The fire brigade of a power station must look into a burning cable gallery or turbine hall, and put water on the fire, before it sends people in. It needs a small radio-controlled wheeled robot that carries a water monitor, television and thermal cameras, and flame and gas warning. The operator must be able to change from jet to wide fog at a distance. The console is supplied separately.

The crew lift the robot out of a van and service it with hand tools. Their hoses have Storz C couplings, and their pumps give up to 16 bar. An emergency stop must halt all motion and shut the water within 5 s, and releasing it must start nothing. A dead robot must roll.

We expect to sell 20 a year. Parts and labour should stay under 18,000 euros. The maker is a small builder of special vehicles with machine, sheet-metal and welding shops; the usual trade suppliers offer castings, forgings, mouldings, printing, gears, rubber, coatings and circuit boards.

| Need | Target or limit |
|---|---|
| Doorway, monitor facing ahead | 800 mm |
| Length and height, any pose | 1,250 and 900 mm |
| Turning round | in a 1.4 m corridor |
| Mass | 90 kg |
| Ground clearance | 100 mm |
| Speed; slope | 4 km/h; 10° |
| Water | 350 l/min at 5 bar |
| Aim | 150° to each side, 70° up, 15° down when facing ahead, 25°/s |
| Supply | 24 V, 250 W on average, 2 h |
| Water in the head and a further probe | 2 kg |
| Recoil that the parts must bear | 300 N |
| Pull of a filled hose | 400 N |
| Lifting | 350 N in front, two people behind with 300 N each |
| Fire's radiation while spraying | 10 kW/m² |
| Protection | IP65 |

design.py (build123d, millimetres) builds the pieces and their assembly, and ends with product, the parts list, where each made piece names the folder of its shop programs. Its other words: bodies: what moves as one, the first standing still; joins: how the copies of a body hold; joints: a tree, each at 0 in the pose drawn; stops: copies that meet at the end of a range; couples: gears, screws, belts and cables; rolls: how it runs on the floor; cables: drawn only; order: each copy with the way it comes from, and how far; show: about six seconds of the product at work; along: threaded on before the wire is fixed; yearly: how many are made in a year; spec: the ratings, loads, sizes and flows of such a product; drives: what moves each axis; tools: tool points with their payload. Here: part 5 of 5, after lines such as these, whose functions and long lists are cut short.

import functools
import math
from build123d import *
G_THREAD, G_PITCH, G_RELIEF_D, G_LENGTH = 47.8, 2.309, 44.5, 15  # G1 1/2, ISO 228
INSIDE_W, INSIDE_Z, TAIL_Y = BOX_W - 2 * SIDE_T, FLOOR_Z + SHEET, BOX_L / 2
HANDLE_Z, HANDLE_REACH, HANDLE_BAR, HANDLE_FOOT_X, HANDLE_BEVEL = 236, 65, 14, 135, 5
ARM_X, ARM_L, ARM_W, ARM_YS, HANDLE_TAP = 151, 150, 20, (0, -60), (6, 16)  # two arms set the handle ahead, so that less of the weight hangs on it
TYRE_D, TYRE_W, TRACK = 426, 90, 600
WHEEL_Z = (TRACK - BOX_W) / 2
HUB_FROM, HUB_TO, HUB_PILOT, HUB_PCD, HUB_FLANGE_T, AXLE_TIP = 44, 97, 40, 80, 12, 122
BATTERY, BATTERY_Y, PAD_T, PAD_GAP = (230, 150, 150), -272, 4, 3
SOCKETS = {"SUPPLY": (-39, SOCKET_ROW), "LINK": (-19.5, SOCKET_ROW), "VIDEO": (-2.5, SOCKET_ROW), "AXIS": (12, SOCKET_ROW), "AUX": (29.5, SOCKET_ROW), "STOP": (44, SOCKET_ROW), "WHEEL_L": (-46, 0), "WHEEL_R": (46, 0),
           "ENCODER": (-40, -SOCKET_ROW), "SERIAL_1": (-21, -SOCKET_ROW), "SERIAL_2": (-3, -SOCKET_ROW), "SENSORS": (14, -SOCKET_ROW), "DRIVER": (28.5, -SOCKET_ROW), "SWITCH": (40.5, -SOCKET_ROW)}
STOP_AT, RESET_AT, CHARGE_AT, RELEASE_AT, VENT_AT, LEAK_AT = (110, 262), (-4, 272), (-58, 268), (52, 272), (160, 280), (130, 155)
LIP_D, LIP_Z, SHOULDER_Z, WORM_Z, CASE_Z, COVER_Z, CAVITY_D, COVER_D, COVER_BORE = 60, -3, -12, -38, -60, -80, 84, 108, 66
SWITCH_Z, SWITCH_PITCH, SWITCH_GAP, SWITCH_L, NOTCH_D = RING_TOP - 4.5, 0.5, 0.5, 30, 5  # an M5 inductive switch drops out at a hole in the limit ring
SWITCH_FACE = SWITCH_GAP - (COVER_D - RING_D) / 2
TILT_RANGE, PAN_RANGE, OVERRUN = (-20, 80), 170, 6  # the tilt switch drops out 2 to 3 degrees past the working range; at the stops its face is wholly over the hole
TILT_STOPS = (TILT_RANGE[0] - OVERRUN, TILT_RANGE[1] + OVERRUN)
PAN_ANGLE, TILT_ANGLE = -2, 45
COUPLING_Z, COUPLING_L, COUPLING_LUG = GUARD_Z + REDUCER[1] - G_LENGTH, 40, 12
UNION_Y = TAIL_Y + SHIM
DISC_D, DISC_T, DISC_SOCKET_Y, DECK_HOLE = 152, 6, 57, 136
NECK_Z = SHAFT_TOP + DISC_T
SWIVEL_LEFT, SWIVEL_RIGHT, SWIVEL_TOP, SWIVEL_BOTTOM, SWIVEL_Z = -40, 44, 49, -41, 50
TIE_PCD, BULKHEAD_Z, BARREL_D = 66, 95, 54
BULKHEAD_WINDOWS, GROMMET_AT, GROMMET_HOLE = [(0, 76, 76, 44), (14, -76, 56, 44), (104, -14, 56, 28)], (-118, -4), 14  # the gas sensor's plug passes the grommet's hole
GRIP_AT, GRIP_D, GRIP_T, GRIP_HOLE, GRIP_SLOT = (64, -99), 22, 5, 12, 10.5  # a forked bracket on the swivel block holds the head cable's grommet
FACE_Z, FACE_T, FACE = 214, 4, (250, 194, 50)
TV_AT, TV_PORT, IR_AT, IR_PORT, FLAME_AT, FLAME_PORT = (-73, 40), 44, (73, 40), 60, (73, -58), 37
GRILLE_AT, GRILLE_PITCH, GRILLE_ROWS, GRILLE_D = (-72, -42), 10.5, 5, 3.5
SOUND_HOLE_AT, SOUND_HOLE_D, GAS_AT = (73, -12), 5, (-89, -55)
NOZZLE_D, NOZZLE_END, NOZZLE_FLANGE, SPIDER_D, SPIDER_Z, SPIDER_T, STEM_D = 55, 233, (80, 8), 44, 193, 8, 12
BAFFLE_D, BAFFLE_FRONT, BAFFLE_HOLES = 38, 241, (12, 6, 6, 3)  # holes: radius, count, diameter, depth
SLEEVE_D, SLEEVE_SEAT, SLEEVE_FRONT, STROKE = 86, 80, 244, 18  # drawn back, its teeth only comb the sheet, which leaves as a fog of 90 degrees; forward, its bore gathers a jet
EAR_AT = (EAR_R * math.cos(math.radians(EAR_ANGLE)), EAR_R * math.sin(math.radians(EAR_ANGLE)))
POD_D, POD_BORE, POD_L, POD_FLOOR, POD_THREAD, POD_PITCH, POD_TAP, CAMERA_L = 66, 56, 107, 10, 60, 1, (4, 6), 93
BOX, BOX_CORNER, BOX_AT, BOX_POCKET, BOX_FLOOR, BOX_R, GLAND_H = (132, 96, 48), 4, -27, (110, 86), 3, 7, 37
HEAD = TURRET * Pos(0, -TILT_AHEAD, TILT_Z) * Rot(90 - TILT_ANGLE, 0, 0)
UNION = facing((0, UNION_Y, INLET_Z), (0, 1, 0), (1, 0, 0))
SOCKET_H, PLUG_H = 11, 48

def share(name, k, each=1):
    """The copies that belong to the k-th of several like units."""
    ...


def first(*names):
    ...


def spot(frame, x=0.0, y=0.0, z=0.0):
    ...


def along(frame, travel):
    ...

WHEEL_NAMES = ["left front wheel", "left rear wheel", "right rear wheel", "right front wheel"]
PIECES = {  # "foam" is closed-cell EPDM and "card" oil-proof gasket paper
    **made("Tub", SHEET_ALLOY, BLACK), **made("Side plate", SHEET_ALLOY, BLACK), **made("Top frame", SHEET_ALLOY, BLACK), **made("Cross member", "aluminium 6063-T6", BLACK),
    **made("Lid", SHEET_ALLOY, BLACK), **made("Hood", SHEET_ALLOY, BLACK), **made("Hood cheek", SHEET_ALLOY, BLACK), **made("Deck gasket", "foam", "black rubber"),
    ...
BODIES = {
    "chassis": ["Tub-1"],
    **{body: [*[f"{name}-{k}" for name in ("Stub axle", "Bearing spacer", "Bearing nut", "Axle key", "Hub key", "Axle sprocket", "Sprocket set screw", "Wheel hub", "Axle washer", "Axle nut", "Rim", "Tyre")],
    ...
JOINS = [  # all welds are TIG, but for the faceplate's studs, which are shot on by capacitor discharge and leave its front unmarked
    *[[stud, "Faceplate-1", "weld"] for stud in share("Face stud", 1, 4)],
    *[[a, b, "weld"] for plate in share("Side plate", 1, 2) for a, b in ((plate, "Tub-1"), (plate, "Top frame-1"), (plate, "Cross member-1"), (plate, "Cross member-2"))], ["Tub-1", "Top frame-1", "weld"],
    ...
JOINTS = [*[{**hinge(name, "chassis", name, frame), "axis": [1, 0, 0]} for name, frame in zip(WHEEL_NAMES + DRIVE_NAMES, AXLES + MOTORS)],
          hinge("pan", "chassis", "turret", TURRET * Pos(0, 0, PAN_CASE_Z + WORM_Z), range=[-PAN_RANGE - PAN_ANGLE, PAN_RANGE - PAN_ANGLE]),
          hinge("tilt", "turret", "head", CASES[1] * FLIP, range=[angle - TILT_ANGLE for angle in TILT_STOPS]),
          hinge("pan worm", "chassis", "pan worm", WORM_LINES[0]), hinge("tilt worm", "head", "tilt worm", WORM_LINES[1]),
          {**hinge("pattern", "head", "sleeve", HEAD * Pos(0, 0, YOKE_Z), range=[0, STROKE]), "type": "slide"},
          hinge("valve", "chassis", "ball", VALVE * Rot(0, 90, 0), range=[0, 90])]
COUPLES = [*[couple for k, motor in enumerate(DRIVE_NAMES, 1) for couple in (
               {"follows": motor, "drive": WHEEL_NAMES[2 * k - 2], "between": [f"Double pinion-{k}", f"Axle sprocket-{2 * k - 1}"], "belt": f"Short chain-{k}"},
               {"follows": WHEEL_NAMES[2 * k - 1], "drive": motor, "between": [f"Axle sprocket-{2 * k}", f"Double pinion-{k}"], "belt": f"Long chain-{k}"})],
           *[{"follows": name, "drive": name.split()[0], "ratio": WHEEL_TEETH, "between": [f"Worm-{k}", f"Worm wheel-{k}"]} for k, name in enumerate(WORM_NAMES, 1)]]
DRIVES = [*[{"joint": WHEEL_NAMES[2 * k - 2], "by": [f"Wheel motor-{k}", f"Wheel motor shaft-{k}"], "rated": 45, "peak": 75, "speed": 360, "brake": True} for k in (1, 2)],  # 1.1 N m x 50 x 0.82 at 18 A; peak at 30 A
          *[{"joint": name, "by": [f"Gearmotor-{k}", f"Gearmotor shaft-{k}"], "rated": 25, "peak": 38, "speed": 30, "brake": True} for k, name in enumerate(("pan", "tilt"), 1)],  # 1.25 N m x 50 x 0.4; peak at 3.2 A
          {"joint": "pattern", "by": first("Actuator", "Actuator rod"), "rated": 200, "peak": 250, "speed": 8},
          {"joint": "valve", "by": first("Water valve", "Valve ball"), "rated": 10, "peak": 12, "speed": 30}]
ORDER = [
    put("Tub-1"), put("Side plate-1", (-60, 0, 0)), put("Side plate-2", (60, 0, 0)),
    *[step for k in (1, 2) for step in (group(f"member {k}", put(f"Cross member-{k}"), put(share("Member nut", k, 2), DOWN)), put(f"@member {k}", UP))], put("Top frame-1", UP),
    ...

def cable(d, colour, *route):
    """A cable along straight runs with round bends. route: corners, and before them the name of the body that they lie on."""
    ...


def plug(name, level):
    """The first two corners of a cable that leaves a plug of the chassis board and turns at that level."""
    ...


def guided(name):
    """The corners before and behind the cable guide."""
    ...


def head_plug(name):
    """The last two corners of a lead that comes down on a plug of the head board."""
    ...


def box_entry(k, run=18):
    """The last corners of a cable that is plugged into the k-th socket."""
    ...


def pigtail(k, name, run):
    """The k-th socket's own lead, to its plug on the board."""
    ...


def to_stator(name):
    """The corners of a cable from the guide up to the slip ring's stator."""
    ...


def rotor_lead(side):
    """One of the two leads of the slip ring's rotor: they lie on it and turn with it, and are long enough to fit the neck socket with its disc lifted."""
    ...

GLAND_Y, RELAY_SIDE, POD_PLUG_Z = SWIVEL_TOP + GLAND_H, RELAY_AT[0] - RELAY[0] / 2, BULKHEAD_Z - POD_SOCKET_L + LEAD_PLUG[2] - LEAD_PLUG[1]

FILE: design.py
# Rails: 25.6 V from the battery to the fuse block beside it. The 60 A fuse feeds the wheel driver (2 x 30 A peak) through the first poles of isolator and contactor.
#   One 10 A fuse feeds the boards through the isolator's second pole: their logic rail (2 A), which gives 12 V 1 A (radios, cameras, sensors) and 5 V 1 A (encoders),
#   and, through the contactor's second pole, their motor rail (8 A). The other 10 A fuse guards the charge socket.
# Wheel motors: dual driver, 2 x 2.5 mm2 each; their brakes and encoders: chassis board, WHEEL_L and WHEEL_R; the driver's commands: DRIVER. The T-handle on the tail lifts both brakes by hand.
# Pan motor and brake: chassis board, AXIS; its encoder and limit switch: ENCODER; modem: SERIAL_1; video transmitter: SERIAL_2; toggle switch: SWITCH.
# Valve: AUX, which carries its commands and the motor rail; pressure sensor: SENSORS. The reducer keeps the jet's kick to 226 N; should it fail, the guard reducer holds the kick to 293 N, and the controller shuts the valve at 6 bar.
# Stop circuit: STOP feeds the safety relay from the logic rail. The stop button and the T-handle's contact lie in series in its input loop; its contacts and the board's watchdog switch lie in series with
#   the contactor's coil. Any of the three cuts every motor, the brakes fall, and the valve, losing its rail, shuts by itself in 3 s. The relay stays open until button and handle are back and the reset
#   button is pressed. The controller senses the dead motor rail, clears its commands, and feeds the watchdog again only when the console is armed with its sticks centred.
# Head board, from the chassis board's LINK and VIDEO by slip ring and neck plug (both rails into SUPPLY, CAN into LINK, each video core with a screen of its own into VIDEO): tilt motor and brake: AXIS;
#   its encoder and limit switch: ENCODER; nozzle actuator: AUX; cameras: SERIAL_1 and SERIAL_2; flame sensor: DRIVER; gas sensor and temperature probe: SENSORS. Its WHEEL, STOP and SWITCH sockets stay free.
CABLES = [
    cable(7, "red", (-85, BATTERY_Y, 299), (-130, -278, 299), (-171, -305, 285), (-171, -339, 285)),  # battery to fuse block, 16 mm2
    cable(7, "red", (-171, -339, 263), (-171, -312, 263), (-128, -285, 268), (-128, -70, 282), *guided("main"), (-131, 280, 263), (-131, 339, 263)),  # 60 A fuse to isolator
    cable(7, "red", (-131, 339, 237), (-131, 250, 237), (-113, 250, 188), (-113, 281, 188)),  # isolator to contactor
    cable(7, "red", (-113, 281, 162), (-113, 215, 162), *guided("switched")[::-1], (-20, 0, 290), (42, -45, 297), (42, -108, 291.5)),  # contactor to driver
    cable(7, "black", (85, BATTERY_Y, 299), (68, -215, 299), (68, -170, 291.5)),  # battery minus to driver
    cable(7, "black", (70, -110, 291.5), (88, -50, 296), (91, -12, 280), (91, -12, 225)),  # driver to left motor
    cable(7, "black", (56, -110, 291.5), (56, -45, 297), (20, 12, 272), (-79, 12, 258), (-79, 12, 225)),  # driver to right motor
    cable(4, "grey", *plug("WHEEL_L", 298), (-114, -100, 298), (-114, -20, 270), (-60, -14, 258), (79, -12, 250), (79, -12, 225)),  # left brake and encoder
    cable(4, "grey", *plug("WHEEL_R", 298), (4, -50, 298), (4, -10, 280), (-91, 12, 268), (-91, 12, 225)),  # right brake and encoder
    cable(5, "black", (56, 340, 272), (56, 315, 268), (77, 270, 266), *guided("left brake")[::-1], (65, -6, 264), (65, -6, 216)),  # Bowden cable to the left brake
    cable(5, "black", (48, 340, 272), (48, 315, 268), (64, 270, 266), *guided("right brake")[::-1], (40, 4, 262), (-65, 4, 245), (-65, 4, 216)),  # Bowden cable to the right brake
    cable(6, "red", (-193, -339, 285), (-193, -316, 285), (-140, -290, 280), (-140, -70, 282), *guided("charge"), (-138, 200, 250), (-105, 300, 263), (-105, 339, 263)),  # both 10 A fuses to the tail, 2 x 1.5 mm2
    cable(3, "red", (-102, 339, 266), (-102, 324, 266), (-58, 324, 268), (-58, 354, 268)),  # its second core, on to the charge socket
    cable(3, "black", (-54, 354, 264), (-54, 330, 258), (105, 270, 258), *guided("minus")[::-1], (112, -40, 290), (112, -215, 299), (85, -264, 298)),  # charge socket to battery minus
    cable(6, "red", *plug("SUPPLY", 302), (-92, -50, 298), (-112, 20, 276), *guided("supply"), (-105, 280, 237), (-105, 339, 237)),  # isolator to board, and the board's motor rail out and back
    *[cable(3, "red", (-102, 339, 234), (x, 262, 222), (x, 262, z), (-87, 281, z)) for x, z in ((-87, 188), (-80, 162))],  # those two cores, on to the contactor's second pole
    cable(3, "black", *plug("SUPPLY", 295), (-30, -104, 295), (28, -108, 295), (28, -108, 288)),  # the board's minus, to the driver's terminal
    cable(4, "yellow", *plug("STOP", 298), (12, -50, 298), (100, 10, 275), *guided("stop"), (120, 230, 266), (145, 268, 244), (145, 297, 244)),  # supply, minus and the coil's return, to the safety relay
    cable(3, "yellow", (RELAY_SIDE, 312, 240), (110, 312, 240), (110, 312, 262), (110, 340, 262)),  # relay to stop button
    cable(3, "yellow", (100, 352, 262), (86, 352, 262), (76, 352, 272), (62, 352, 272)),  # stop button to the T-handle's contact
    cable(3, "yellow", (52, 352, 262), (52, 352, 240), (RELAY_SIDE, 352, 240)),  # and back to the relay
    cable(3, "yellow", (RESET_AT[0], 346, 272), (RESET_AT[0], 332, 272), (20, 332, 242), (RELAY_SIDE, 332, 242)),  # reset button to relay, two cores
    cable(4, "yellow", (RELAY_SIDE, 322, 237), (-45, 322, 237), (-45, 347, 183), (-64, 347, 183)),  # relay to contactor coil, two cores
    cable(5, "grey", *plug("AXIS", 301), (-37, -50, 298), (-37, -25, 284), (-138, 10, 284), (-138, 34, 284), *guided("pan"), (-146, 128, 308)),  # pan motor and brake
    cable(3, "grey", *plug("ENCODER", 296), (-108, -170, 296), (-108, -60, 290), (-124, 30, 288), *guided("encoder"), (-168, 120, 306), (-172, 129, 305)),  # pan encoder
    cable(3, "grey", *plug("ENCODER", 296), (-104, -170, 296), (-104, -60, 290), (-72, 20, 272), *guided("limit"), (-72, 276, 266), (0, 276, 272.5), (0, 256.5, 272.5)),  # pan limit switch
    cable(4, "grey", *plug("AUX", 299), (-6, -50, 297), (80, 20, 275), *guided("valve"), (90, 230, 266), (90, 296, 255), (90, 296, 224)),  # valve
    cable(3, "grey", *plug("SENSORS", 300), (-34, -50, 300), (-34, -28, 288), (-86, 20, 274), *guided("pressure"), (-86, 200, 230), (-80, 257, 195), (-61, 257, 195)),  # pressure sensor
    cable(3, "blue", *plug("DRIVER", 297), (45, -170, 297), (45, -170, 288)),  # commands to the driver
    cable(3, "blue", *plug("SERIAL_1", 296), (-71, -70, 296), (-71, -70, 286)),  # modem
    cable(3, "blue", *plug("SERIAL_2", 303), (30, -70, 303), (30, -70, 286)),  # video transmitter
    cable(3, "grey", *plug("SWITCH", 294), (-11, -193, 294), (-150, -193, 284), (-210, -200, 282), (-210, -200, 294)),  # toggle switch
    cable(3, "black", (-28, -36, 278), (-28, -15, 278), (-195, 40, 285), (-195, 120, 345), (-157, 280, 350), (-157, 280, 376)),  # modem's antenna
    cable(3, "black", (76, -32, 278), (76, -12, 278), (157, 40, 285), (157, 120, 345), (157, 280, 350), (157, 280, 376)),  # video antenna
    cable(8, "black", *plug("LINK", 303), (-62, -50, 298), (-62, -22, 286), (-86, 22, 286), *to_stator("head")),  # both rails and CAN to the slip ring
    cable(4, "black", *plug("VIDEO", 301), (-50, -50, 299), (-50, -22, 288), (-72, 22, 288), *to_stator("video")),  # two screened video cores to the slip ring
    *[rotor_lead(side) for side in (-1, 1)],  # three power cores, and six signal cores, on to the neck socket
    cable(8, "black", "turret", (0, DISC_SOCKET_Y, NECK_Z + PLUG_H), (0, DISC_SOCKET_Y, 480), (58, 42, 466), (90, 28, 414), (122, 2, 396), (146, -34, 408), (112, -70, 434),
          "head", (*GRIP_AT, -80), (*GRIP_AT, 8), (86, -56, 40), (120, 12, 44), (122, GLAND_Y, BOX_AT), (50, GLAND_Y, BOX_AT)),  # polyurethane head cable with its outside loop
    *[cable(d, "grey", "head", (50, GLAND_Y, BOX_AT), (SOCKETS[name][0], GLAND_Y, BOX_AT), *head_plug(name)) for name, d in (("SUPPLY", 3), ("LINK", 2), ("VIDEO", 2))],  # its cores
    cable(4, "grey", "head", (GAS_AT[0] - 14, GAS_AT[1], FACE_Z - 8), (-118, -42, 200), (*GROMMET_AT, 165), (*GROMMET_AT, 77), (-95, GLAND_Y, 77), *box_entry(0)),  # gas sensor
    cable(2, "grey", "head", (*GRILLE_AT, FACE_Z - 8), (*GRILLE_AT, 190), (-86, -53, 190), (-86, -53, FACE_Z - 16)),  # temperature probe
    *[cable(4.5, "black", "head", (*at, POD_PLUG_Z), (*at, 44), (at[0], 70, 44), (at[0], 70, 88), *box_entry(k, 29)) for at, k in ((TV_AT, 1), (IR_AT, 3))],  # cameras
    *[cable(3, "grey", "head", (*at, BULKHEAD_Z + 8), (*at, BULKHEAD_Z + POD_FLOOR + 6)) for at in (TV_AT, IR_AT)],  # each pod socket's own lead
    cable(4, "grey", "head", (*EAR_AT, BULKHEAD_Z), (*EAR_AT, 76), (-48, 10, 76), (0, 55, 76), *box_entry(2)),  # nozzle actuator
    cable(4, "grey", "head", (*FLAME_AT, BULKHEAD_Z - 14), (*FLAME_AT, 66), (48, 10, 74), *box_entry(4)),  # flame sensor
    cable(3, "grey", "head", (SWIVEL_LEFT + SWITCH_Z, COVER_D / 2 + SWITCH_FACE + SWITCH_L, 0), *box_entry(5, 11)),  # tilt limit switch
    cable(4.5, "grey", "head", (-78, -27, 78), (-100, 30, 64), (-118, 72, 30), *box_entry(6, 20)),  # tilt motor and brake
    cable(3, "grey", "head", (-84, -28, 84), (-108, 28, 68), (-125, 68, 34), *box_entry(7, 26)),  # tilt encoder
    *[pigtail(k, name, run) for k, (name, run) in enumerate((("SENSORS", 20), ("SERIAL_1", 8), ("AUX", 30), ("SERIAL_2", 16), ("DRIVER", 8), ("ENCODER", 10), ("AXIS", 62), ("ENCODER", 13)))],
]

product = {
    "name": "Four-wheeled reconnaissance and firefighting robot",
    "yearly": 20,
    "pieces": PIECES,
    "bodies": BODIES,
    "joins": JOINS,
    "joints": JOINTS,
    "stops": [*[{"joint": "pattern", "at": at, "between": first("Actuator rod", "Actuator")} for at in (0, STROKE)],
              *[{"joint": "tilt", "at": angle - TILT_ANGLE, "between": first("Stop pin", "Trunnion")} for angle in TILT_STOPS]],
    "couples": COUPLES,
    "drives": DRIVES,
    "tools": [{"on": "Nozzle body-1", "at": spot(HEAD, 0, 0, NOZZLE_END), "payload_kg": 2}],  # the water in the head and a further probe, besides the instruments that are drawn
    "rolls": {"along": [0, -1, 0], "wheels": [[name, f"Tyre-{k}"] for k, name in enumerate(WHEEL_NAMES, 1)]},
    "cables": CABLES,
    "order": ORDER,
    "show": [{"move": {"roll": 600, "tilt": -60, "valve": 90}, "seconds": 1.6}, {"move": {"valve": 0, "pattern": STROKE, "tilt": -45}, "seconds": 0.8}, {"move": {"pan": 90}, "seconds": 1},
             {"move": {"pan": -90, "tilt": 25}, "seconds": 1.6}, {"move": {"roll": 0, "pan": 0, "tilt": 0, "pattern": 0}, "seconds": 1.4}],
    "spec": {"grams": 70000,
             "size": [TRACK + 2 * (AXLE_TIP - WHEEL_Z), TAIL_Y + ARM_L + HANDLE_REACH + UNION_Y + COUPLING_Z + COUPLING_L + COUPLING_LUG, None], "volts": 24, "watts": 250, "run_hours": 2, "ip": 65,
             "flows": [{"of": "water", "bar": 5, "in": spot(UNION, 0, 0, COUPLING_Z + G_LENGTH + 5), "out": spot(HEAD, BAFFLE_D / 2 + 1, 0, NOZZLE_END - 0.5), "open": {"valve": 0}, "shut": {"valve": 90}, "bore": 2}],  # the baffle's gap
             "loads": [{"on": "Nozzle body-1", "newtons": 300, "way": along(HEAD, -1), "at": spot(HEAD, 0, 0, NOZZLE_END)},  # the jet's kick at 7.3 bar, a little over what the guard reducer passes
                       {"on": "Trunnion-1", "newtons": 300, "way": along(HEAD * Rot(TILT_ANGLE - TILT_RANGE[0], 0, 0), -1), "at": spot(HEAD)},  # the same with the head dipped, which tips the robot most
                       {"on": "Hose coupling-1", "newtons": 400, "way": [0, 1, 0]},  # the drag of a filled hose
                       {"on": "Handle-1", "newtons": 350, "way": [0, 0, 1]}, *[{"on": handle, "newtons": 300, "way": [0, 0, 1]} for handle in share("Tail handle", 1, 2)]]},
}
